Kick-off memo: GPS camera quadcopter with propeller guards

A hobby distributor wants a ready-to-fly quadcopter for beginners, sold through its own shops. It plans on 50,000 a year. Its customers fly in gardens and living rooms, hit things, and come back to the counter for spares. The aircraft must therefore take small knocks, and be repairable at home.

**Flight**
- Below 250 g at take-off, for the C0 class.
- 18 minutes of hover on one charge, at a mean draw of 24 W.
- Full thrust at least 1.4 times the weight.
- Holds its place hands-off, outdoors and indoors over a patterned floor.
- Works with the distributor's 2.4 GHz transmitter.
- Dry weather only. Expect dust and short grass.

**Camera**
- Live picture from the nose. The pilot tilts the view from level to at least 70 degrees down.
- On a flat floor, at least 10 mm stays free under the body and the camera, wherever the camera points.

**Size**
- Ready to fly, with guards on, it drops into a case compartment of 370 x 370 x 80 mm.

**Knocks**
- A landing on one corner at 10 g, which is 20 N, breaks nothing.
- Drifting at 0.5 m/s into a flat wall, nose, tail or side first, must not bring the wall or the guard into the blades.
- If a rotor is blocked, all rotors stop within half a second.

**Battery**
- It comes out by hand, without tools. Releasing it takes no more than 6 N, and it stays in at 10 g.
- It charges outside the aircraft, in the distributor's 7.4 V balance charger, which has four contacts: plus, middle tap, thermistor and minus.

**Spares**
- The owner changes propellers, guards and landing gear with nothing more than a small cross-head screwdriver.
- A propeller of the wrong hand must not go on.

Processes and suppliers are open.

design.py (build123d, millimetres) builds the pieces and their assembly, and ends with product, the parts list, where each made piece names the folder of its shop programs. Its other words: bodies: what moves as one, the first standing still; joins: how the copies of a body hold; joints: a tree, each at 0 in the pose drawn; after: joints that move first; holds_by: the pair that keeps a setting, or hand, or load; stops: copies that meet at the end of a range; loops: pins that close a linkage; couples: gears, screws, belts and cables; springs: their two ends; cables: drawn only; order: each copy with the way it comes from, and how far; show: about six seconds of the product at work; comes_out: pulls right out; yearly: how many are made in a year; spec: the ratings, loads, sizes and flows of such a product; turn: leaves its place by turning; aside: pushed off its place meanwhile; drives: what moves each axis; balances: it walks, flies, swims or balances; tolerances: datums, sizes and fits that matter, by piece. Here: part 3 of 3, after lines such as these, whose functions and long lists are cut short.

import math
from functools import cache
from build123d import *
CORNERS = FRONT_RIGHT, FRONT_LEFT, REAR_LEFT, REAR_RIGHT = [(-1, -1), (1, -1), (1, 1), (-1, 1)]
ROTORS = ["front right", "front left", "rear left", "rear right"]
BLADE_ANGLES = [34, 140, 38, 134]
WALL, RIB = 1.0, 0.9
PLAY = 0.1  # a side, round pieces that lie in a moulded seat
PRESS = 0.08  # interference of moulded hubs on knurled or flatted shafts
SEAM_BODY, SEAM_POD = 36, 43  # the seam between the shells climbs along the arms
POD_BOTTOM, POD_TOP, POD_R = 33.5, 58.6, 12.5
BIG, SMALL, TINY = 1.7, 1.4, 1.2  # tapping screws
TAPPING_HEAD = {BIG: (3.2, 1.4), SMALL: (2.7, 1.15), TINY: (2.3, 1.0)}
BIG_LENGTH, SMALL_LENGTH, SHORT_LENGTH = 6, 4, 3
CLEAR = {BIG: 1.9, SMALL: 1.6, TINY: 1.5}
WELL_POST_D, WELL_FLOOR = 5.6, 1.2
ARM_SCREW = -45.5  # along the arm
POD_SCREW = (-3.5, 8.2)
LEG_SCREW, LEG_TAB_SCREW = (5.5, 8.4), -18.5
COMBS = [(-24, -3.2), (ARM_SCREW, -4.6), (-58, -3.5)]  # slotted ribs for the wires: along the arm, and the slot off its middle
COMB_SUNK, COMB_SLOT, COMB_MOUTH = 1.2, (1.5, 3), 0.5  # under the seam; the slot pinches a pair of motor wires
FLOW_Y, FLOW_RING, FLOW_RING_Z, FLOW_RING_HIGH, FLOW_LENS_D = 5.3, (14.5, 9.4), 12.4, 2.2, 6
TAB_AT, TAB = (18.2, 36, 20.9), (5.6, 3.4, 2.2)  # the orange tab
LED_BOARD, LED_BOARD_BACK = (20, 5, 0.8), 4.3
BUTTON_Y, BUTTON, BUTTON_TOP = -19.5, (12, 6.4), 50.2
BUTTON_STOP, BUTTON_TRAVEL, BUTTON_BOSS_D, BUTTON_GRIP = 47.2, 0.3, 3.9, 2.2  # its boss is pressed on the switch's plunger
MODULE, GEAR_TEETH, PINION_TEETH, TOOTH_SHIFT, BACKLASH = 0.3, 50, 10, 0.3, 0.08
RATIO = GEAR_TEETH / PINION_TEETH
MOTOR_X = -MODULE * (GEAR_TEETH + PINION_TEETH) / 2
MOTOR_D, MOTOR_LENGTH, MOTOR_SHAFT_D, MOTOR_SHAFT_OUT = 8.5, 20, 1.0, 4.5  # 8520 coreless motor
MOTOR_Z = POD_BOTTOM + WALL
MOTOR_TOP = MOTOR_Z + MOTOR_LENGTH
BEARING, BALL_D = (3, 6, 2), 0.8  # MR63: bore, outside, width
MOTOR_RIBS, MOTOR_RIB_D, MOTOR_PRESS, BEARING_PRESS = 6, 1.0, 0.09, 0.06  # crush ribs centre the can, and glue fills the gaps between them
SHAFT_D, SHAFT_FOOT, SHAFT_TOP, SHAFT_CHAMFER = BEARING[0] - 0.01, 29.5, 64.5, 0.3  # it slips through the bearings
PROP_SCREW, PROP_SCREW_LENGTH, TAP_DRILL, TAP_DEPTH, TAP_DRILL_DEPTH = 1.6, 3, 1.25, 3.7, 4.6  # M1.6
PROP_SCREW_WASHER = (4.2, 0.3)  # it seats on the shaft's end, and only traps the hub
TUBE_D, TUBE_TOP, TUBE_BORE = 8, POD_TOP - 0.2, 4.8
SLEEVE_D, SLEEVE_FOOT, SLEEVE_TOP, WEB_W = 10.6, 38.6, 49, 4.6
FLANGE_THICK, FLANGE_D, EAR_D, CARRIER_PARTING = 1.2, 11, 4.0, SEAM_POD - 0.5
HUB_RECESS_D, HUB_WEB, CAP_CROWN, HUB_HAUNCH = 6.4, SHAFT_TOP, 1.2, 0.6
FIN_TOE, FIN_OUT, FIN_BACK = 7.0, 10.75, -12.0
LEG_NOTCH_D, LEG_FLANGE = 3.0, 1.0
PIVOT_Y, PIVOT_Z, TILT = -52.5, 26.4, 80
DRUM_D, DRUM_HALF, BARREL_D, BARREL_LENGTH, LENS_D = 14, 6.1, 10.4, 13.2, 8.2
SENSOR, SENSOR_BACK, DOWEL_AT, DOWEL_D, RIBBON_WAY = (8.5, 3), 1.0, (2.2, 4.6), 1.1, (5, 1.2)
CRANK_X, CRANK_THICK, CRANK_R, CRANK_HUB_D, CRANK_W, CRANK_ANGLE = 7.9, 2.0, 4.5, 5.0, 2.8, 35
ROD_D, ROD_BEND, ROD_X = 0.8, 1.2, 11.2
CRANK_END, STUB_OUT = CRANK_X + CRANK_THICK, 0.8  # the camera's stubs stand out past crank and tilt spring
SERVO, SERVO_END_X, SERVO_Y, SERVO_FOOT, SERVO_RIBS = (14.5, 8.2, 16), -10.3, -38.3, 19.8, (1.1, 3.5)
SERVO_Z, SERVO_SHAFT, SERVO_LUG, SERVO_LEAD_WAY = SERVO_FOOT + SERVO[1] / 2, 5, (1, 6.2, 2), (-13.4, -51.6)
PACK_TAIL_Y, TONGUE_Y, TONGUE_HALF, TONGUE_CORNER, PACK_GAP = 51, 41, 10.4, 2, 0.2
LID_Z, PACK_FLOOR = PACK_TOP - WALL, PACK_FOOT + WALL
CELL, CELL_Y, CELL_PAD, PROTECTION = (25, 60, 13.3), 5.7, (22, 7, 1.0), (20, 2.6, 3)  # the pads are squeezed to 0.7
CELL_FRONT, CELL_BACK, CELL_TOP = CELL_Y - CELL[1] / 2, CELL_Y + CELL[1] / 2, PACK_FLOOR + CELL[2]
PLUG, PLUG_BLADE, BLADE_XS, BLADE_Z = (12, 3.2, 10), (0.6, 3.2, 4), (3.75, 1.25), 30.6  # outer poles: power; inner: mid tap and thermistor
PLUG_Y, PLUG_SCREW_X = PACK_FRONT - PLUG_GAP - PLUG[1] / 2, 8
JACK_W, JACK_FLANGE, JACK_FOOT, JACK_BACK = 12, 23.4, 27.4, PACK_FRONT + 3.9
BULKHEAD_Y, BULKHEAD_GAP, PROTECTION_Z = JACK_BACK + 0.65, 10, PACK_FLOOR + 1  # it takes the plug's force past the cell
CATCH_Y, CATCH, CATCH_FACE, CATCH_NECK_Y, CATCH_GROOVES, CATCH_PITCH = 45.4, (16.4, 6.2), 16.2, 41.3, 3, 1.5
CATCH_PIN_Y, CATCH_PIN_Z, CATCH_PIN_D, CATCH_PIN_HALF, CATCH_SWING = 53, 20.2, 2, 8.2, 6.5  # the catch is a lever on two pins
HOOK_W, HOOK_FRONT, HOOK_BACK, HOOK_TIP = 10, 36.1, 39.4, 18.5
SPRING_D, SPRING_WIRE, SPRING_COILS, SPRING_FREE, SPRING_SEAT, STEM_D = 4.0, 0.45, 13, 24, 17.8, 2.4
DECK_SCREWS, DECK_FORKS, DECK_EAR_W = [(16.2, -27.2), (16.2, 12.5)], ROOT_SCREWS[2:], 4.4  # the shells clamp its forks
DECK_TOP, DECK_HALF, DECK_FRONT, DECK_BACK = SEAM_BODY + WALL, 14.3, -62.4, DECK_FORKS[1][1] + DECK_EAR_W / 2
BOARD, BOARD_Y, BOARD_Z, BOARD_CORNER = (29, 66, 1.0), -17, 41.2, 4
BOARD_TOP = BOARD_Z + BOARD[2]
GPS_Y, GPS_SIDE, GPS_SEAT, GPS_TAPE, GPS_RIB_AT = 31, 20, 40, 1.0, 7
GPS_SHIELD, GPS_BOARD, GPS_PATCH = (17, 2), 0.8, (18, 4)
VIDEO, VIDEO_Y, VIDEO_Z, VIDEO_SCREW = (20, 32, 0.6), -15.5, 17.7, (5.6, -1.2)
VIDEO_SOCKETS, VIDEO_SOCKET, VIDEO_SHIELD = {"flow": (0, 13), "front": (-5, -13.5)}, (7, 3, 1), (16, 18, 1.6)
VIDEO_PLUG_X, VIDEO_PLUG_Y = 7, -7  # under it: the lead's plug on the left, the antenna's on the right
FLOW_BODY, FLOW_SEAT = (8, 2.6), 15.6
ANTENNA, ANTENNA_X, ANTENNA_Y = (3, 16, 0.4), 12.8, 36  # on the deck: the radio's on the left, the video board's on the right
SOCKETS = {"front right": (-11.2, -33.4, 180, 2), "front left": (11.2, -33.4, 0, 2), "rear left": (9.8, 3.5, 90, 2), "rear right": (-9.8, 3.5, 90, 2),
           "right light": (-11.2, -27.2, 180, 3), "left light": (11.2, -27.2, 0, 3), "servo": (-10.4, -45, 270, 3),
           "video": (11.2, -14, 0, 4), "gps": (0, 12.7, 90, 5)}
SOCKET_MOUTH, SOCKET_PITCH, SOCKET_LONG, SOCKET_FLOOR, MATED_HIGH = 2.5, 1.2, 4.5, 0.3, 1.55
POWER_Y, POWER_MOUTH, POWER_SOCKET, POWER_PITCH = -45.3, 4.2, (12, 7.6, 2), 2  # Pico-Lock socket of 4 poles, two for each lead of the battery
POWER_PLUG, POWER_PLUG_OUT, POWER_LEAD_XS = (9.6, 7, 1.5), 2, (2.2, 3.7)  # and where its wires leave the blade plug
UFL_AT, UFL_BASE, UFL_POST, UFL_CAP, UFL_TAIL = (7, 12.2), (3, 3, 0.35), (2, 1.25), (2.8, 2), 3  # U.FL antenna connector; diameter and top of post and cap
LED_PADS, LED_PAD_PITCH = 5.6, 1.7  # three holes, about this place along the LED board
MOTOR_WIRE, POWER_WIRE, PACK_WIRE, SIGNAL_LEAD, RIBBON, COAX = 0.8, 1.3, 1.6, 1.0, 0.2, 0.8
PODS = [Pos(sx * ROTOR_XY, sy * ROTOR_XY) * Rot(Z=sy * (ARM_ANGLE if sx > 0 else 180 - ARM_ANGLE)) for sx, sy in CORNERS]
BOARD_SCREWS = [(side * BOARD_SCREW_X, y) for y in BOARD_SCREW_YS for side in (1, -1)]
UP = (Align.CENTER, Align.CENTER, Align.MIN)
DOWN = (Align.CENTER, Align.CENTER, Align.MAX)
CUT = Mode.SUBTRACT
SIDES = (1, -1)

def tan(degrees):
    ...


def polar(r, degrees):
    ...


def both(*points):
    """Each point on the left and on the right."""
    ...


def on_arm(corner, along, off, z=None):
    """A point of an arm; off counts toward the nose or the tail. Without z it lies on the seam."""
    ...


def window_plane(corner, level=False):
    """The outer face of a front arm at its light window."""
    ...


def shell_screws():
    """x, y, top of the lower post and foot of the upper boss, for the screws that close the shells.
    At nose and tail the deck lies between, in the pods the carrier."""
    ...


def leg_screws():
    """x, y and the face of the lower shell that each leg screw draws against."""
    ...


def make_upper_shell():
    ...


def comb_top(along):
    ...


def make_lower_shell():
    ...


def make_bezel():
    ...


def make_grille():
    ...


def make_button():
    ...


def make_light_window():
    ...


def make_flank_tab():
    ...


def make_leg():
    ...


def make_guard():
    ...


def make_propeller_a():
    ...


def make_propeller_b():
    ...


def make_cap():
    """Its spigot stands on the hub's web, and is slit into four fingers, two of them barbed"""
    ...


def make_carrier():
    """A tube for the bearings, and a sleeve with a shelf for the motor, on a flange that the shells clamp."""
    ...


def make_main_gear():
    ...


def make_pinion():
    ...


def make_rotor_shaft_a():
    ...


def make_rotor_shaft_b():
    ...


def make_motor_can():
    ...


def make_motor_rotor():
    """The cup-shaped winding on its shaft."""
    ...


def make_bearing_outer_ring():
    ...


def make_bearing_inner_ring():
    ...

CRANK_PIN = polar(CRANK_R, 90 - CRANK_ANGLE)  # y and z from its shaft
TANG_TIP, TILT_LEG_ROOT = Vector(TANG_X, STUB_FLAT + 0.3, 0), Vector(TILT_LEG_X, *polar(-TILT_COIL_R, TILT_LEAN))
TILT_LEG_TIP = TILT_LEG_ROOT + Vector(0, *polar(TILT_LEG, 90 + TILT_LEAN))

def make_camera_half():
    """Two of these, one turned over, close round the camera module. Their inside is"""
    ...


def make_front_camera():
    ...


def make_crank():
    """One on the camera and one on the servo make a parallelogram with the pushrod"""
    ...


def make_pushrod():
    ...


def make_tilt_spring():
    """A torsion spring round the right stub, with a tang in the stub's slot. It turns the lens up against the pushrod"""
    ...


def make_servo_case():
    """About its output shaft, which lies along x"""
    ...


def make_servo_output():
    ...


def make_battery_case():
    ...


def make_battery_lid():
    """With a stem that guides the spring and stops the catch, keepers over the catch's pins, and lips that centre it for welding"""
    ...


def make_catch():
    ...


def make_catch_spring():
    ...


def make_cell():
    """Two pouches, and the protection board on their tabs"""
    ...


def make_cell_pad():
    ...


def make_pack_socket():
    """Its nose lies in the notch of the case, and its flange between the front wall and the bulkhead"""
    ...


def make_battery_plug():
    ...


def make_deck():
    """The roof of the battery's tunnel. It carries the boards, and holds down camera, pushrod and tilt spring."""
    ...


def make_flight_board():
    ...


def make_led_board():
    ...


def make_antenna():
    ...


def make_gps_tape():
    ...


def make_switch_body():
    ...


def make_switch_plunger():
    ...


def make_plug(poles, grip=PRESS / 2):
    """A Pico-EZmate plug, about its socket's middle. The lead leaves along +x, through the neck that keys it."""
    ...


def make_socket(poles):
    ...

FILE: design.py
def make_power_plug(grip=PRESS / 2):
    """A Pico-Lock plug, about its socket's middle. It slides in from -y, and a rib off its middle keys it."""
    with BuildPart() as plug:
        with Locations((0, -POWER_MOUTH - POWER_PLUG_OUT, POWER_SOCKET[2] / 2)):
            Box(POWER_PLUG[0] + grip, *POWER_PLUG[1:], align=(Align.CENTER, Align.MIN, Align.CENTER))
            with Locations((POWER_PITCH, 0, 0)):
                Box(WALL, POWER_PLUG[1], POWER_SOCKET[2] / 2, align=(Align.CENTER, Align.MIN, Align.MIN))
    return plug.part


def make_power_socket():
    with BuildPart() as socket:
        with Locations((0, -POWER_MOUTH)):
            Box(*POWER_SOCKET, align=(Align.CENTER, Align.MIN, Align.MIN))
        add(make_power_plug(grip=0), mode=CUT)
    return socket.part


def make_antenna_socket():
    with BuildPart() as socket:
        Box(*UFL_BASE, align=UP)
        Cylinder(UFL_POST[0] / 2, UFL_POST[1], align=UP)
    return socket.part


def make_antenna_plug():
    """About its socket. The lead leaves along +x."""
    with BuildPart() as plug:
        with Locations((0, 0, UFL_CAP[1])):
            Cylinder(UFL_CAP[0] / 2, UFL_CAP[1] - UFL_BASE[2], align=DOWN)
            Box(UFL_TAIL, COAX + 0.4, COAX + 0.4, align=(Align.MIN, Align.CENTER, Align.MAX))
        Cylinder((UFL_POST[0] - PRESS / 2) / 2, UFL_POST[1], align=UP, mode=CUT)
    return plug.part


def make_gps_module():
    with BuildPart() as gps:
        Box(GPS_SHIELD[0], *GPS_SHIELD, align=UP)
        with Locations((0, 0, GPS_SHIELD[1])):
            Box(GPS_SIDE, GPS_SIDE, GPS_BOARD, align=UP)
        with BuildSketch(Plane.XY.offset(GPS_SHIELD[1] + GPS_BOARD)):  # ceramic patch
            RectangleRounded(GPS_PATCH[0], GPS_PATCH[0], 1.5)
        extrude(amount=GPS_PATCH[1])
        with Locations((0, 1.5, GPS_SHIELD[1] + GPS_BOARD + GPS_PATCH[1])):  # its feed pin
            Cylinder(1.2, 0.5, align=UP)
    return gps.part


def under_video(side):
    """The place of a socket under the video board, which faces that side."""
    return Pos(side * VIDEO_PLUG_X, VIDEO_PLUG_Y - VIDEO_Y) * Rot(Z=90 - 90 * side) * Rot(X=180)


def make_video_board():
    with BuildPart() as board:
        with BuildSketch():
            RectangleRounded(*VIDEO[:2], 1.5)
            with Locations(*both((VIDEO_SCREW[0], VIDEO_SCREW[1] - VIDEO_Y))):
                Circle(CLEAR[TINY] / 2, mode=CUT)
        extrude(amount=VIDEO[2])
        with Locations((0, (VIDEO_SHIELD[1] - VIDEO[1]) / 2 + 3, 0)):
            Box(*VIDEO_SHIELD, align=DOWN)
        with Locations(*[(*at, VIDEO[2]) for at in VIDEO_SOCKETS.values()]):  # for the cameras' ribbons
            Box(*VIDEO_SOCKET, align=UP)
        add([under_video(1) * make_socket(4), under_video(-1) * make_antenna_socket()])
    return board.part


def make_flow_camera():
    """Its lens looks along +z."""
    lens = FLOW_SEAT - FLOW_RING_Z - 0.3
    with BuildPart() as camera:
        Box(FLOW_BODY[0], FLOW_BODY[0], FLOW_BODY[1], align=DOWN)
        Cylinder(FLOW_LENS_D / 2, lens, align=UP)
        with Locations((0, 0, lens)):
            Cone(1, 2.2, 0.7, align=DOWN, mode=CUT)
    return camera.part


def screw(d, length, head_d, head_high, tip_d, point):
    """A pan-head screw with a cross recess."""
    with BuildPart() as part:
        with BuildSketch(Plane.XZ):
            Polygon((0, -length), (tip_d / 2, -length), (d / 2, point - length), (d / 2, 0), (head_d / 2, 0), (head_d / 2, 0.55 * head_high),
                    (0.35 * head_d, head_high), (0, head_high), align=None)
        revolve(axis=Axis.Z)
        with BuildSketch(Plane.XY.offset(head_high)):
            Rectangle(0.55 * head_d, 0.4)
            Rectangle(0.4, 0.55 * head_d)
        extrude(amount=-0.6 * head_high, mode=CUT)
    return part.part


def make_tapping_screw(d, length):
    return screw(d, length, *TAPPING_HEAD[d], 0.3, 0.8 * d)


def make_hub_screw():
    """A machine screw with a washer head."""
    with BuildPart() as part:
        add(screw(PROP_SCREW, PROP_SCREW_LENGTH, 3.2, 1.3, 1.2, 0.2))
        Cylinder(PROP_SCREW_WASHER[0] / 2, PROP_SCREW_WASHER[1], align=UP)
    return part.part


# ================================================================== Assembly
FLIP = Rot(X=180)
PIVOT, SERVO_AT = Pos(0, PIVOT_Y, PIVOT_Z), Pos(0, SERVO_Y, SERVO_Z)
ROD_AT = PIVOT * Pos(ROD_X, *CRANK_PIN) * Rot(X=math.degrees(math.atan2(SERVO_Z - PIVOT_Z, SERVO_Y - PIVOT_Y)))
HUBS = [Pos(pod.position) * Rot(Z=angle) for pod, angle in zip(PODS, BLADE_ANGLES)]
MOTORS = [pod * Pos(MOTOR_X, 0, MOTOR_Z) for pod in PODS]
BEARINGS = [pod * Pos(0, 0, z) for pod in PODS for z in (POD_BOTTOM, TUBE_TOP - BEARING[2])]
CELL_PADS = [Pos(0, CELL_FRONT, CELL_TOP - CELL_PAD[1] / 2) * Rot(X=90), *(Pos(0, CELL_Y + side * CELL[1] / 3, CELL_TOP) for side in SIDES)]
ANTENNAS = [Pos(side * ANTENNA_X, ANTENNA_Y, DECK_TOP) for side in SIDES]
VIDEO_AT, POWER_AT = Pos(0, VIDEO_Y, VIDEO_Z), Pos(0, POWER_Y, BOARD_TOP)
ANTENNA_PLUGS = [Pos(*UFL_AT, BOARD_TOP) * Rot(Z=90), VIDEO_AT * under_video(-1)]
LED_BOARDS = [window_plane(corner, level=True).offset(-LED_BOARD_BACK).location for corner in CORNERS[:2]]
SOCKETS_AT = {poles: [Pos(x, y, BOARD_TOP) * Rot(Z=facing) for x, y, facing, n in SOCKETS.values() if n == poles] for poles in (2, 3, 4, 5)}

if __name__ == "__main__":
    leg, guard, carrier, cap = make_leg(), make_guard(), make_carrier(), make_cap()
    gear, pinion, can, rotor = make_main_gear(), make_pinion(), make_motor_can(), make_motor_rotor()
    shaft_a, shaft_b = make_rotor_shaft_a(), make_rotor_shaft_b()
    outer, inner, prop_a, prop_b = make_bearing_outer_ring(), make_bearing_inner_ring(), make_propeller_a(), make_propeller_b()
    window, led_board, camera_half, crank = make_light_window(), make_led_board(), make_camera_half(), make_crank()
    big, small, short = make_tapping_screw(BIG, BIG_LENGTH), make_tapping_screw(SMALL, SMALL_LENGTH), make_tapping_screw(TINY, SHORT_LENGTH)
    hub_screw, antenna, antenna_plug, cell_pad = make_hub_screw(), make_antenna(), make_antenna_plug(), make_cell_pad()
    assembly = Compound(children=[
        Location() * make_lower_shell(),  # Lower shell-1
        Location() * make_upper_shell(),  # Upper shell-1
        Location() * make_bezel(),  # Bezel-1
        Location() * make_grille(),  # Grille-1
        Pos(0, BUTTON_Y) * make_button(),  # Power button-1
        Pos(TAB_AT) * make_flank_tab(),  # Flank tab-1
        *[window_plane(corner).location * window for corner in CORNERS[:2]],  # Light window
        *[place * led_board for place in LED_BOARDS],  # LED board
        *[pod * leg for pod in PODS],  # Leg
        *[pod * guard for pod in PODS],  # Guard
        *[pod * carrier for pod in PODS],  # Carrier
        *[place * can for place in MOTORS[0::2]],  # Motor can A
        *[place * can for place in MOTORS[1::2]],  # Motor can B
        *[place * rotor for place in MOTORS[0::2]],  # Motor rotor A
        *[place * rotor for place in MOTORS[1::2]],  # Motor rotor B
        *[pod * Pos(MOTOR_X, 0) * Rot(Z=180 / PINION_TEETH) * pinion for pod in PODS],  # Pinion
        *[pod * gear for pod in PODS],  # Main gear
        *[place * outer for place in BEARINGS],  # Bearing outer ring
        *[place * inner for place in BEARINGS],  # Bearing inner ring
        *[hub * shaft_a for hub in HUBS[0::2]],  # Rotor shaft A
        *[hub * shaft_b for hub in HUBS[1::2]],  # Rotor shaft B
        *[hub * prop_a for hub in HUBS[0::2]],  # Propeller A
        *[hub * prop_b for hub in HUBS[1::2]],  # Propeller B
        *[hub * Pos(0, 0, HUB_WEB) * hub_screw for hub in HUBS],  # Hub screw with thread lock
        *[hub * cap for hub in HUBS],  # Cap
        *[PIVOT * Rot(Y=turn) * camera_half for turn in (0, 180)],  # Camera housing half
        PIVOT * make_front_camera(),  # Front camera-1
        *[place * crank for place in (PIVOT, SERVO_AT)],  # Crank
        ROD_AT * make_pushrod(),  # Pushrod-1
        PIVOT * make_tilt_spring(),  # Tilt spring-1
        SERVO_AT * make_servo_case(),  # Servo case-1
        SERVO_AT * make_servo_output(),  # Servo output-1
        Pos(0, FLOW_Y, FLOW_SEAT) * FLIP * make_flow_camera(),  # Flow camera-1
        VIDEO_AT * make_video_board(),  # Video board-1
        Location() * make_deck(),  # Deck-1
        Pos(0, PLUG_Y) * make_battery_plug(),  # Battery plug-1
        Pos(0, BOARD_Y, BOARD_Z) * make_flight_board(),  # Flight board-1
        Pos(0, BUTTON_Y, BOARD_TOP) * make_switch_body(),  # Switch body-1
        Pos(0, BUTTON_Y, BOARD_TOP) * make_switch_plunger(),  # Switch plunger-1
        *[place * make_socket(2) for place in SOCKETS_AT[2]],  # Socket 2-pole
        *[place * make_plug(2) for place in SOCKETS_AT[2]],  # Plug 2-pole
        *[place * make_socket(3) for place in SOCKETS_AT[3]],  # Socket 3-pole
        *[place * make_plug(3) for place in SOCKETS_AT[3]],  # Plug 3-pole
        *[place * make_socket(4) for place in SOCKETS_AT[4]],  # Socket 4-pole
        *[place * make_plug(4) for place in SOCKETS_AT[4]],  # Plug 4-pole
        *[VIDEO_AT * under_video(1) * make_plug(4)],  # Plug 4-pole
        *[place * make_socket(5) for place in SOCKETS_AT[5]],  # Socket 5-pole
        *[place * make_plug(5) for place in SOCKETS_AT[5]],  # Plug 5-pole
        POWER_AT * make_power_socket(),  # Power socket-1
        POWER_AT * make_power_plug(),  # Power plug-1
        ANTENNA_PLUGS[0] * make_antenna_socket(),  # Antenna socket-1
        *[place * antenna_plug for place in ANTENNA_PLUGS],  # Antenna plug
        Pos(0, GPS_Y, GPS_SEAT) * make_gps_tape(),  # GPS tape-1
        Pos(0, GPS_Y, GPS_SEAT + GPS_TAPE) * make_gps_module(),  # GPS module-1
        *[place * antenna for place in ANTENNAS],  # Antenna
        Location() * make_battery_case(),  # Battery case-1
        Location() * make_battery_lid(),  # Battery lid-1
        Pos(0, CELL_Y, PACK_FLOOR) * make_cell(),  # Battery-1
        *[place * cell_pad for place in CELL_PADS],  # Cell pad
        Location() * make_pack_socket(),  # Pack socket-1
        Location() * make_catch(),  # Catch-1
        Pos(0, CATCH_Y, SPRING_SEAT) * make_catch_spring(),  # Catch spring-1
        *[Pos(x, y, post - WELL_FLOOR) * FLIP * big for x, y, post, _ in shell_screws()],  # Shell screw
        *[Pos(*at, DECK_TOP) * big for at in both(*DECK_SCREWS)],  # Shell screw
        *[Pos(*at, BOARD_TOP) * big for at in BOARD_SCREWS],  # Shell screw
        *[Pos(x, y, z - LEG_FLANGE) * FLIP * small for x, y, z in leg_screws()],  # Small screw
        *[Pos(*at, DECK_TOP) * small for at in both((PLUG_SCREW_X, PLUG_Y))],  # Small screw
        *[Pos(*at, VIDEO_Z + VIDEO[2]) * short for at in both(VIDEO_SCREW)],  # Short screw
    ])


# ================================================================== Product
def copies(name, first, last):
    return [f"{name}-{n}" for n in range(first, last + 1)]


def put(names, way, travel):
    return {"put": [names] if isinstance(names, str) else names, "from": list(way), "travel": travel}


def made(folder, material, finish, **more):
    return {"folder": folder, "material": material, "finish": finish, **more}


def bought(name, finish, grams, **more):
    return {"bought": name, "finish": finish, "grams": grams, **more}


def by_hand(name):
    """The copy of a piece that is made in two hands, for each rotor."""
    return [f"{name} {hand}-{n}" for n in (1, 2) for hand in "AB"]


def cable(d, colour, *corners, body="frame", on_camera=0):
    """A cable in straight runs, which rounds its corners at three diameters' radius or more. on_camera: so many of its first places tilt with the camera."""
    corners, radius = [Vector(corner) for corner in corners], max(3 * d, 1)
    runs = [(b - a).normalized() for a, b in zip(corners, corners[1:])]
    places = [(corners[0], runs[0])]
    for corner, before, after in zip(corners[1:], runs, runs[1:]):
        reach = radius * tan(before.get_angle(after) / 2)
        middle = corner + (after - before).normalized() * (math.hypot(radius, reach) - radius)
        places += [(corner - before * reach, before), (middle, (before + after).normalized()), (corner + after * reach, after)]
    places.append((corners[-1], runs[-1]))
    return {"d": d, "finish": f"{colour} plastic", "through": [["camera" if k < on_camera else body, list(place), list(way)] for k, (place, way) in enumerate(places)]}


def plug(name, straight, aside=0.0):
    """The last corner of a lead, so far before its plug on the flight board, and where it enters the plug."""
    x, y, facing, _ = SOCKETS[name]
    out = Vector(*polar(1, facing))
    mouth = Vector(x, y, BOARD_TOP + LEAD_Z) + out * SOCKET_MOUTH + Z.cross(out) * aside
    return mouth + out * straight, mouth


def through_combs(corner, combs, aside, under):
    """A wire's corners before and after each comb's slot, so far under its top."""
    return [on_arm(corner, along + reach, off + aside, comb_top(along) - under + reach * ARM_SLOPE) for along, off in combs for reach in (2, -2)]


def motor_wire(corner, name, pole, colour):
    """Over the motor's shoulder, down beside the carrier, through the combs on the arm's waist side and up to the flight board.
    The plus wire (pole -1) ends on pin 1."""
    (sx, sy), top = corner, MOTOR_TOP + 2.45
    side = pole * sx * sy
    pod = [on_arm(corner, MOTOR_X + along, side * off, z) for along, off, z in
           ((0.6, 1.3, MOTOR_TOP), (0.6, 1.3, top), (1.1, 6.2, top), (1.1, 6.3, SLEEVE_TOP + 1), (-3.4, 5.4, 46.5))]
    pod.append(on_arm(corner, LEG_TAB_SCREW + 0.5, COMBS[0][1] + side * MOTOR_WIRE / 2, SEAM_POD + 0.5))
    arm = through_combs(corner, COMBS, side * MOTOR_WIRE / 2, COMB_SLOT[1] - SIGNAL_LEAD - MOTOR_WIRE / 2)
    body = [] if sy < 0 else [(sx * (19 - side * 0.4), 31 + side * 0.4, 40.4), (sx * (13.4 - side * 0.5), 25.5, 43), (sx * (10.2 - side * 0.6), 13, 45)]
    return cable(MOTOR_WIRE, colour, *pod, *arm, *body, *plug(name, 2.5, pole * SOCKET_PITCH / 2))


def light_lead(corner, name, board):
    """From the back of its board, and through two combs under the motor's wires."""
    back = Plane(board)
    pad = back.origin + back.x_dir * LED_PADS
    arm = through_combs(corner, COMBS[1:], 0, COMB_SLOT[1] - SIGNAL_LEAD / 2)
    return cable(SIGNAL_LEAD, "grey", pad, pad - back.z_dir * 2.8, on_arm(corner, ARM_SCREW + 5.5, -2.4, comb_top(ARM_SCREW) - 1.7), *arm, (corner[0] * 23, -29, 37), *plug(name, 2.6))


def battery_lead(side, colour, x, pole):
    """From the blade plug forward under the flight board, and in a slanted loop up to its socket."""
    mouth = Vector(side * (pole + 0.5) * POWER_PITCH, POWER_Y - POWER_MOUTH - POWER_PLUG_OUT, BOARD_TOP + POWER_SOCKET[2] / 2)
    loop, under = mouth - 4.2 * Y, Vector(side * 6.2, 0, -5.3)
    return cable(POWER_WIRE, colour, (side * x, PLUG_Y, SEAM_BODY), (side * x, PLUG_Y, BOARD_Z - 0.5), loop + under + 7 * Y, loop + under, loop, mouth)


def antenna_lead(side, place, *via):
    tail, end = Plane(place), Vector(side * ANTENNA_X, ANTENNA_Y - ANTENNA[1] / 2, DECK_TOP + ANTENNA[2])
    start = tail.from_local_coords((UFL_TAIL, 0, UFL_CAP[1] - COAX / 2 - 0.2))
    return cable(COAX, "grey", start, start + tail.x_dir * 1.6, *via, end - 2.5 * Y, end)


X, Y, Z = Vector(1, 0, 0), Vector(0, 1, 0), Vector(0, 0, 1)
PROPELLERS, SHAFTS, CANS, WINDINGS = by_hand("Propeller"), by_hand("Rotor shaft"), by_hand("Motor can"), by_hand("Motor rotor")
EACH = list(enumerate(ROTORS, 1))
CONNECTORS = [f"{poles}-pole-{n}" for poles, places in SOCKETS_AT.items() for n in range(1, len(places) + 1)]
BOARD_SOCKETS = [*(f"Socket {one}" for one in CONNECTORS), "Antenna socket-1", "Power socket-1"]
BOARD_PLUGS, VIDEO_PLUGS = [*(f"Plug {one}" for one in CONNECTORS), "Antenna plug-1", "Power plug-1"], ["Plug 4-pole-2", "Antenna plug-2"]
CLOSING = len(shell_screws())
# Seen on its shaft, which points down, motor A turns anticlockwise; through the gears, so does propeller A seen from above.
MOTOR = "coreless brushed DC motor 8520 {}, 7.4 V, 45000 rpm, 1.6 ohm, 2.2 mNm at 1.5 A, with suppression capacitor, knurled shaft and 28 AWG leads, {} plus, {} minus"
MOTOR_COLOURS = [("white", "black"), ("red", "blue")]
MOTOR_A, MOTOR_B = MOTOR.format("CCW", *MOTOR_COLOURS[0]), MOTOR.format("CW", *MOTOR_COLOURS[1])
SERVO_UNIT = "2 g micro servo 3.3 V with potentiometer, 0.02 Nm"
BEARING_UNIT = "ball bearing MR63 3x6x2"
SWITCH_UNIT = "tactile switch 5.2 x 5.2 x 4.3, 3.4 N, with return spring"

LEAD_Z, ARM_SLOPE = (SOCKET_FLOOR + MATED_HIGH) / 2, (comb_top(COMBS[0][0]) - comb_top(COMBS[2][0])) / (COMBS[0][0] - COMBS[2][0])
RIBBONS_AT = {name: Vector(x, VIDEO_Y + y, VIDEO_Z + VIDEO[2] + VIDEO_SOCKET[2] / 2) for name, (x, y) in VIDEO_SOCKETS.items()}
GPS_LEAD = Vector(-6, GPS_Y - GPS_SHIELD[0] / 2, GPS_SEAT + GPS_TAPE + GPS_SHIELD[1] / 2)
SERVO_LEAD, VIDEO_LEAD = Vector(SERVO_END_X, SERVO_Y + 1, SERVO_Z - 1), Vector(VIDEO_PLUG_X + SOCKET_MOUTH, VIDEO_PLUG_Y, VIDEO_Z - LEAD_Z)
LOWER_SEAT, UPPER_SEAT = ([(BEARING[1] - BEARING_PRESS) / 2, 0, z] for z in (POD_BOTTOM + BEARING[2] / 2, TUBE_TOP - BEARING[2] / 2))
MOTOR_SEAT = [MOTOR_X - MOTOR_D / 2 - PLAY, 0, (MOTOR_Z + SLEEVE_TOP) / 2]
PACK_WIRES = [(PACK_WIRE, "red", BLADE_XS[0]), (MOTOR_WIRE, "white", BLADE_XS[1]), (MOTOR_WIRE, "yellow", -BLADE_XS[1]), (PACK_WIRE, "black", -BLADE_XS[0])]

product = {
    "name": "GPS camera quadcopter drone with propeller guards",
    "yearly": 50000,
    "balances": True,
    "pieces": {
        "Lower shell": made("lower_shell", "ABS", "white plastic"),
        "Upper shell": made("upper_shell", "ABS", "white plastic"),
        "Bezel": made("bezel", "ABS", "#b9b6b0 paint"),
        "Grille": made("grille", "PC", "#b5121b plastic"),
        "Power button": made("button", "ABS", "#d81e26 plastic"),
        "Flank tab": made("flank_tab", "ABS", "#f5a01e plastic"),
        "Light window": made("light_window", "PC", "#8e9092 plastic"),  # translucent
        "Leg": made("leg", "PC", "#7a6553 plastic"),  # smoked and half clear
        "Guard": made("guard", "PP-GF30", "black plastic"),
        "Propeller A": made("propeller_a", "PP", "#262626 plastic"),
        "Propeller B": made("propeller_b", "PP", "#262626 plastic"),
        "Cap": made("cap", "ABS", "chrome"),
        "Carrier": made("carrier", "PA6-GF30", "black plastic"),
        "Main gear": made("main_gear", "acetal (POM)", "white plastic"),
        "Pinion": made("pinion", "PA6", "#e8e2d0 plastic"),
        **{f"Rotor shaft {hand}": made(f"rotor_shaft_{hand.lower()}", "stainless steel 304", "stainless steel", threads=[
            {"male": False, "d": PROP_SCREW, "pitch": 0.35, "from": [0, 0, SHAFT_TOP], "to": [0, 0, SHAFT_TOP - TAP_DEPTH]}]) for hand in "AB"},
        "Camera housing half": made("camera_half", "ABS", "black plastic"),
        "Crank": made("crank", "acetal (POM)", "white plastic"),
        "Pushrod": made("pushrod", "stainless steel 304", "stainless steel"),
        "Tilt spring": made("tilt_spring", "stainless spring steel 301", "stainless steel", flexible=True),
        "Deck": made("deck", "ABS", "#3a3a3a plastic"),
        "Battery case": made("battery_case", "ABS", "white plastic"),
        "Battery lid": made("battery_lid", "ABS", "white plastic"),
        "Catch": made("catch", "acetal (POM)", "#d81e26 plastic"),
        "Catch spring": made("catch_spring", "stainless steel 304", "stainless steel"),
        "Flight board": made("flight_board", "FR4", "green"),
        "LED board": made("led_board", "FR4", "white"),
        "Motor can A": bought(MOTOR_A, "steel", 4.2),
        "Motor rotor A": bought(MOTOR_A, "copper", 0.8),
        "Motor can B": bought(MOTOR_B, "steel", 4.2),
        "Motor rotor B": bought(MOTOR_B, "copper", 0.8),
        "Bearing outer ring": bought(BEARING_UNIT, "steel", 0.13),
        "Bearing inner ring": bought(BEARING_UNIT, "steel", 0.07),
        "Servo case": bought(SERVO_UNIT, "#24407a plastic", 1.9),
        "Servo output": bought(SERVO_UNIT, "white plastic", 0.1),
        "Switch body": bought(SWITCH_UNIT, "steel", 0.08),
        "Switch plunger": bought(SWITCH_UNIT, "black plastic", 0.02),
        "Front camera": bought("2K camera module 8.5 x 8.5 with lens and ribbon, 3.3 V 0.4 W", "#0c0c10 plastic", 1.2),
        "Flow camera": bought("720p optical-flow camera module 8 x 8 with lens and ribbon, 3.3 V 0.2 W", "#0c0c10 plastic", 0.5),
        "Video board": bought("Wi-Fi video module 20 x 32 with two camera inputs, Pico-EZmate and U.FL sockets, 3.3 V 1 W", "#1c4f8c plastic", 3),
        "GPS module": bought("GPS and compass module 20 x 20 with ceramic patch antenna and lead, 3.3 V 0.13 W", "#c9b79a plastic", 7),
        "GPS tape": bought("double-sided foam tape pad 16 x 16 x 1", "grey", 0.05, material="foam"),
        "Cell pad": bought("self-adhesive foam pad 22 x 7 x 1", "grey", 0.03, material="foam"),
        "Antenna": bought("self-adhesive flexible antenna 16 x 3 with coaxial lead, 2.4 GHz", "black plastic", 0.2),
        "Battery": bought("LiPo battery 2S 7.4 V 1.0 Ah 7.4 Wh 10C with protection board, balance tap and thermistor", "aluminium", 44),
        "Battery plug": bought("blade battery connector 10 A, keyed plug with screw lugs, the outer 2 of 4 poles fitted", "black plastic", 0.8, material="PA6"),
        "Pack socket": bought("blade battery connector 10 A, flanged socket, 4 poles", "black plastic", 0.9, material="PA6"),
        "Power socket": bought("Pico-Lock socket, 4 poles, 2 mm pitch, 5.5 A a pole", "black plastic", 0.2, material="PA6"),
        "Power plug": bought("Pico-Lock plug, 4 poles, keyed, with crimp contacts", "black plastic", 0.15, material="PA6"),
        "Antenna socket": bought("U.FL socket", "brass", 0.02),
        "Antenna plug": bought("U.FL plug, crimped on its lead", "brass", 0.04),
        **{f"Socket {n}-pole": bought(f"Pico-EZmate socket, {n} poles, 1.2 mm pitch, 2.5 A", "#e8e2d0 plastic", 0.02 * n, material="PA6") for n in SOCKETS_AT},
        **{f"Plug {n}-pole": bought(f"Pico-EZmate plug, {n} poles, keyed, with crimp contacts", "white plastic", 0.01 * n, material="PA6") for n in SOCKETS_AT},
        "Shell screw": {"bought": f"TAPPING {BIG}x{BIG_LENGTH}"},
        "Small screw": {"bought": f"TAPPING {SMALL}x{SMALL_LENGTH}"},
        "Short screw": {"bought": f"TAPPING {TINY}x{SHORT_LENGTH}"},
        "Hub screw with thread lock": bought(f"washer-head machine screw M{PROP_SCREW} x {PROP_SCREW_LENGTH}, cross recess, with nylon locking patch", "zinc steel", 0.12,
                                             material="steel", threads=[{"male": True, "d": PROP_SCREW, "pitch": 0.35, "from": [0, 0, 0], "to": [0, 0, -PROP_SCREW_LENGTH]}]),
    },
    "bodies": {
        "frame": ["Lower shell-1"],
        **{f"rotor {name}": [PROPELLERS[n - 1], SHAFTS[n - 1], f"Main gear-{n}", f"Hub screw with thread lock-{n}", f"Cap-{n}",
                             *copies("Bearing inner ring", 2 * n - 1, 2 * n)]
           for n, name in EACH},
        **{f"motor {name}": [WINDINGS[n - 1], f"Pinion-{n}"] for n, name in EACH},
        "camera": [*copies("Camera housing half", 1, 2), "Front camera-1", "Crank-1"],
        "servo arm": ["Servo output-1", "Crank-2"],
        "pushrod": ["Pushrod-1"],
        "button": ["Power button-1", "Switch plunger-1"],
        "pack": ["Battery case-1", "Battery lid-1", "Battery-1", *copies("Cell pad", 1, 3), "Pack socket-1", "Catch spring-1"],
        "catch": ["Catch-1"],
    },
    "joins": [
        *[join for n, _ in EACH for join in (
            [CANS[n - 1], f"Carrier-{n}", "press"], [CANS[n - 1], f"Carrier-{n}", "glue"],
            [f"Pinion-{n}", WINDINGS[n - 1], "press"], [f"Main gear-{n}", SHAFTS[n - 1], "press"],
            [f"Cap-{n}", PROPELLERS[n - 1], "snap"], [f"Guard-{n}", f"Carrier-{n}", "snap"],
            *[[bearing, f"Carrier-{n}", "press"] for bearing in copies("Bearing outer ring", 2 * n - 1, 2 * n)])],
        ["Grille-1", "Upper shell-1", "glue"], ["Flank tab-1", "Lower shell-1", "glue"], ["Flow camera-1", "Lower shell-1", "glue"],
        ["Camera housing half-1", "Camera housing half-2", "glue"], ["Servo case-1", "Lower shell-1", "glue"],
        ["Crank-1", "Camera housing half-1", "press"], ["Crank-2", "Servo output-1", "press"], ["Power button-1", "Switch plunger-1", "press"],
        ["GPS tape-1", "Deck-1", "glue"], ["GPS module-1", "GPS tape-1", "glue"], ["Switch body-1", "Flight board-1", "solder"],
        *[[socket, "Flight board-1", "solder"] for socket in BOARD_SOCKETS],
        # each plug is held by its connector's own lock
        *[[one, socket, "press"] for one, socket in zip(BOARD_PLUGS, BOARD_SOCKETS)], *[[one, "Video board-1", "press"] for one in VIDEO_PLUGS],
        *[[antenna, "Deck-1", "glue"] for antenna in copies("Antenna", 1, 2)],
        *[[pad, "Battery-1", "glue"] for pad in copies("Cell pad", 1, 3)],
        ["Battery lid-1", "Battery case-1", "weld"],  # ultrasonic; the lid is moulded with sharp ridges, and drawn after they have melted into the steps
    ],
    "joints": [
        *[{"name": f"rotor {name}", "type": "hinge", "on": "frame", "moves": f"rotor {name}", "at": list((PODS[n - 1] * Pos(0, 0, SEAM_POD)).position), "axis": [0, 0, 1]} for n, name in EACH],
        *[{"name": f"motor {name}", "type": "hinge", "on": "frame", "moves": f"motor {name}", "at": list(MOTORS[n - 1].position), "axis": [0, 0, 1]} for n, name in EACH],
        {"name": "camera tilt", "type": "hinge", "on": "frame", "moves": "camera", "at": list(PIVOT.position), "axis": [1, 0, 0], "range": [0, TILT]},
        {"name": "servo", "type": "hinge", "on": "frame", "moves": "servo arm", "at": list((SERVO_AT * Pos(CRANK_X, 0)).position), "axis": [1, 0, 0], "range": [0, TILT]},
        {"name": "pushrod", "type": "hinge", "on": "servo arm", "moves": "pushrod", "at": list((SERVO_AT * Pos(CRANK_X + 1, *CRANK_PIN)).position), "axis": [1, 0, 0]},
        {"name": "button", "type": "slide", "on": "frame", "moves": "button", "at": [0, BUTTON_Y, BUTTON_STOP], "axis": [0, 0, -1], "range": [0, BUTTON_TRAVEL],
         "holds_by": ["Switch plunger-1", "Switch body-1"]},
        {"name": "pack", "type": "slide", "on": "frame", "moves": "pack", "at": [0, 0, BLADE_Z], "axis": [0, 1, 0], "range": [-PACK_GAP, 90], "comes_out": True,
         "after": {"catch": CATCH_SWING}, "holds_by": ["Catch-1", "Lower shell-1"]},
        {"name": "catch", "type": "hinge", "on": "pack", "moves": "catch", "at": [0, CATCH_PIN_Y, CATCH_PIN_Z], "axis": [-1, 0, 0], "range": [0, CATCH_SWING]},
    ],
    "loops": [{"between": ["pushrod", "camera"], "at": list((PIVOT * Pos(CRANK_X + 1, *CRANK_PIN)).position), "axis": [1, 0, 0]}],
    "couples": [{"follows": f"motor {name}", "drive": f"rotor {name}", "ratio": -RATIO, "between": [f"Pinion-{n}", f"Main gear-{n}"]} for n, name in EACH],
    "stops": [
        {"joint": "button", "at": 0, "between": ["Switch plunger-1", "Switch body-1"]},
        {"joint": "button", "at": BUTTON_TRAVEL, "between": ["Switch plunger-1", "Switch body-1"]},
        {"joint": "catch", "at": 0, "between": ["Catch-1", "Battery case-1"]},
        {"joint": "catch", "at": CATCH_SWING, "between": ["Catch-1", "Battery lid-1"]},
        {"joint": "pack", "at": -PACK_GAP, "between": ["Battery case-1", "Lower shell-1"]},
    ],
    "springs": [{"copy": "Catch spring-1", "from": ["catch", [0, CATCH_Y, SPRING_SEAT]], "to": ["pack", [0, CATCH_Y, LID_Z]]},
                {"copy": "Tilt spring-1", "from": ["camera", list(PIVOT.position + TANG_TIP)], "to": ["frame", list(PIVOT.position + TILT_LEG_TIP)]}],
    # A rotor lifts 48 g at 4500 rpm with 6 mNm (0.93 A at 5.2 V), and 80 g at 5800 rpm with 10 mNm (1.5 A at 7.2 V). It reaches 7500 rpm only when lightly loaded.
    "drives": [
        *[{"joint": f"rotor {name}", "by": [CANS[n - 1], WINDINGS[n - 1]], "rated": 0.006, "peak": 0.010, "speed": 7500 * 6} for n, name in EACH],
        {"joint": "servo", "by": ["Servo case-1", "Servo output-1"], "rated": 0.01, "peak": 0.02, "speed": 30},
    ],

    # Rails: 7.4 V, 8.5 A peak from the 2S pack through its protection board, blade connector, two 22 AWG wires a lead, Pico-Lock plug and a 10 A fuse;
    # 3.3 V, 0.8 A from the flight board's converter, which the button switches on and the controller holds on.
    # The pack is charged out of the aircraft, in a balance charger that takes all four poles of its socket: plus, mid tap, thermistor, minus.
    # Each motor: from its own 5 A MOSFET with a flyback diode and a 30 milliohm shunt, by two 28 AWG wires in its arm, plus to pin 1. Rotors have no brake or encoder.
    # The controller reads each shunt and cuts the pulses back at 2 A (a stalled motor would draw 4.6 A); after 0.3 s at that limit it stops all four.
    # Servo with its potentiometer: 3.3 V and a pulse output, 3 cores. LED boards: 3.3 V and two outputs that sink, 3 cores each. All 3-pole plugs have 3.3 V in the middle.
    # Gyro, barometer, radio and the button's switch sit on the flight board. A long press or the transmitter's stop key turns all four gates off.
    "cables": [
        *[motor_wire(corner, name, pole, colour) for corner, name, colours in zip(CORNERS, ROTORS, MOTOR_COLOURS * 2) for pole, colour in zip((-1, 1), colours)],
        *[light_lead(*lead) for lead in zip(CORNERS, ("right light", "left light"), LED_BOARDS)],
        *[battery_lead(side, colour, x, pole) for side, colour in zip(SIDES, ("red", "black")) for pole, x in enumerate(POWER_LEAD_XS)],
        *[cable(d, colour, *[(x, JACK_BACK - PLAY - PROTECTION[1] / 2, z) for z in (PROTECTION_Z + PROTECTION[2], JACK_FOOT)], body="pack") for d, colour, x in PACK_WIRES],
        cable(SIGNAL_LEAD, "brown", SERVO_LEAD, SERVO_LEAD - 3.2 * X, (*SERVO_LEAD_WAY, SEAM_BODY - 3), *plug("servo", 4.6)),
        cable(SIGNAL_LEAD, "grey", VIDEO_LEAD, VIDEO_LEAD + 3 * X, (15.6, VIDEO_PLUG_Y, 20.6), (17.1, SOCKETS["video"][1], SEAM_BODY), *plug("video", 3.1)),
        cable(SIGNAL_LEAD, "grey", GPS_LEAD, GPS_LEAD - 3 * Y, *plug("gps", 3)),
        cable(RIBBON, "#c8821e", (0, PIVOT_Y - SENSOR_BACK, PIVOT_Z), (0, PIVOT_Y + DRUM_D / 2 + 1.4, PIVOT_Z), (-2, -44, 32), (-6, -43.8, 32), (-7.5, -43.3, 18.4),
              RIBBONS_AT["front"] - 4 * Y, RIBBONS_AT["front"] - 1.5 * Y, on_camera=2),
        cable(RIBBON, "#c8821e", (0, FLOW_Y - 1, FLOW_SEAT + FLOW_BODY[1]), RIBBONS_AT["flow"] + 5.5 * Y, RIBBONS_AT["flow"] + 1.5 * Y),
        antenna_lead(1, ANTENNA_PLUGS[0], (ANTENNA_X, 20.5, 41)),
        antenna_lead(-1, ANTENNA_PLUGS[1], (-15.6, VIDEO_PLUG_Y, 20.6), (-16.6, 0, SEAM_BODY), (-14.6, 7, 39.6), (-14.6, 17, 39.6)),
    ],
    "order": [
        *[{"group": f"drive {n}", "steps": [
            {"put": [f"Carrier-{n}"]},
            put([f"Bearing outer ring-{2 * n - 1}", f"Bearing inner ring-{2 * n - 1}"], -Z, 5),
            put([f"Bearing outer ring-{2 * n}", f"Bearing inner ring-{2 * n}"], Z, 5),
            put([CANS[n - 1], WINDINGS[n - 1]], Z, 30),
            put(f"Pinion-{n}", -Z, 6)]} for n, _ in EACH],
        *[{"group": f"shaft {n}", "steps": [{"put": [SHAFTS[n - 1]]}, put(f"Main gear-{n}", -Z, 6)]} for n, _ in EACH],
        {"group": "camera", "steps": [{"put": ["Camera housing half-2"]}, put("Front camera-1", X, 12), put("Camera housing half-1", X, 12), put("Crank-1", X, 4)]},
        {"group": "servo", "steps": [{"put": ["Servo case-1", "Servo output-1"]}, put("Crank-2", X, 4)]},
        {"group": "deck", "steps": [{"put": ["Deck-1"]}, put("Battery plug-1", -Z, 15), put(copies("Small screw", 13, 14), Z, 8)]},
        {"group": "video board", "steps": [{"put": ["Video board-1"]}, put(VIDEO_PLUGS, -Z, 5)]},
        {"group": "flight board", "steps": [{"put": ["Flight board-1"]}, put(["Switch body-1", "Switch plunger-1"], Z, 4), put(BOARD_SOCKETS, Z, 4), put("Power button-1", Z, 8)]},
        {"group": "top", "steps": [{"put": ["Upper shell-1"]}, {"put": ["Grille-1"], "path": [[0, -6, 0], [0, 0, 10]]}]},
        {"group": "cell", "steps": [{"put": ["Battery-1"]}, put("Cell pad-1", -Y, 6), put(copies("Cell pad", 2, 3), Z, 6)]},
        {"group": "pack", "steps": [{"put": ["Battery case-1"]}, put("Catch-1", Z, 22), put("@cell", Z, 20), put("Pack socket-1", Z, 12),
                                    put("Catch spring-1", Z, 20), put("Battery lid-1", Z, 20)]},
        {"group": "aircraft", "steps": [
            {"put": ["Lower shell-1"]},
            put("Flank tab-1", X, 8), put("Flow camera-1", Z, 30), put("@video board", Z, 30), put(copies("Short screw", 1, 2), Z, 25),
            put(copies("Light window", 1, 2), Z, 10), put(copies("LED board", 1, 2), Z, 10),
            *[put(f"@drive {n}", Z, 20) for n, _ in EACH],
            {**put("@camera", Z, 30), "turn": {"at": list(PIVOT.position), "axis": [1, 0, 0], "angle": TILT}}, put("@servo", Z, 25),
            {"put": ["Pushrod-1"], "path": [[2.2, 0, 0], [0, 0, 20]]}, {"put": ["Tilt spring-1"], "path": [[-2.1 - STUB_OUT, 0, 0], [0, 0, 20]]},
            put("Bezel-1", Z, 22), put("@deck", Z, 25), put(copies("Shell screw", CLOSING + 1, CLOSING + 4), Z, 10),
            put("@flight board", Z, 10), put(copies("Shell screw", CLOSING + 5, CLOSING + 8), Z, 10), put("Power plug-1", -Y, 6),
            put("GPS tape-1", Z, 10), put("GPS module-1", Z, 10), put(copies("Antenna", 1, 2), Z, 10), put(BOARD_PLUGS[:-1], Z, 5),
            put("@top", Z, 30), put(copies("Shell screw", 1, CLOSING), -Z, 30),
            *[put(f"@shaft {n}", -Z, 36) for n, _ in EACH],
            put(copies("Leg", 1, 4), -Z, 10), put(copies("Small screw", 1, 12), -Z, 35),
            put(PROPELLERS, Z, 10), put(copies("Hub screw with thread lock", 1, 4), Z, 10), put(copies("Cap", 1, 4), Z, 5),
            *[put(f"Guard-{n}", Plane(PODS[n - 1]).x_dir, 20) for n, _ in EACH],
        ]},
        {"put": ["@pack"]},  # pack and aircraft slide together, while the catch rides over its ledge
        {**put("@aircraft", -Y, 95), "aside": {"Catch-1": [0, 0, (CATCH_PIN_Y - HOOK_BACK) * tan(CATCH_SWING)]}},
    ],
    "show": [
        {"move": {f"rotor {name}": 720 * (-1) ** (n + 1) for n, name in EACH}, "seconds": 1.5},
        {"light": True, "seconds": 0.5},
        {"move": {"servo": TILT, **{f"rotor {name}": 2520 * (-1) ** (n + 1) for n, name in EACH}}, "seconds": 2, "steady": True},
        {"move": {"servo": 0, **{f"rotor {name}": 4320 * (-1) ** (n + 1) for n, name in EACH}}, "seconds": 2, "steady": True},
    ],
    # The lower bearing's seat lies next to the gears, and is the datum for the upper seat and for the motor's.
    "tolerances": {"Carrier": {"datums": [[POD_SCREW[0], POD_SCREW[1] + 1.5, SEAM_POD - FLANGE_THICK], LOWER_SEAT],
                               "features": [{"at": LOWER_SEAT, "size": [-0.04, 0.04]}, {"at": UPPER_SEAT, "size": [-0.04, 0.04], "position": 0.12},
                                            {"at": MOTOR_SEAT, "position": 0.12}]}},
    "spec": {"grams": 195, "volts": 7.4, "watts": 24, "run_hours": 0.3,
             "loads": [{"on": "Leg-1", "newtons": 20, "way": [0, 0, 1], "at": list((PODS[0] * Pos(FIN_TOE - 2, 0)).position)}]},  # landing on one leg at 10 g
}
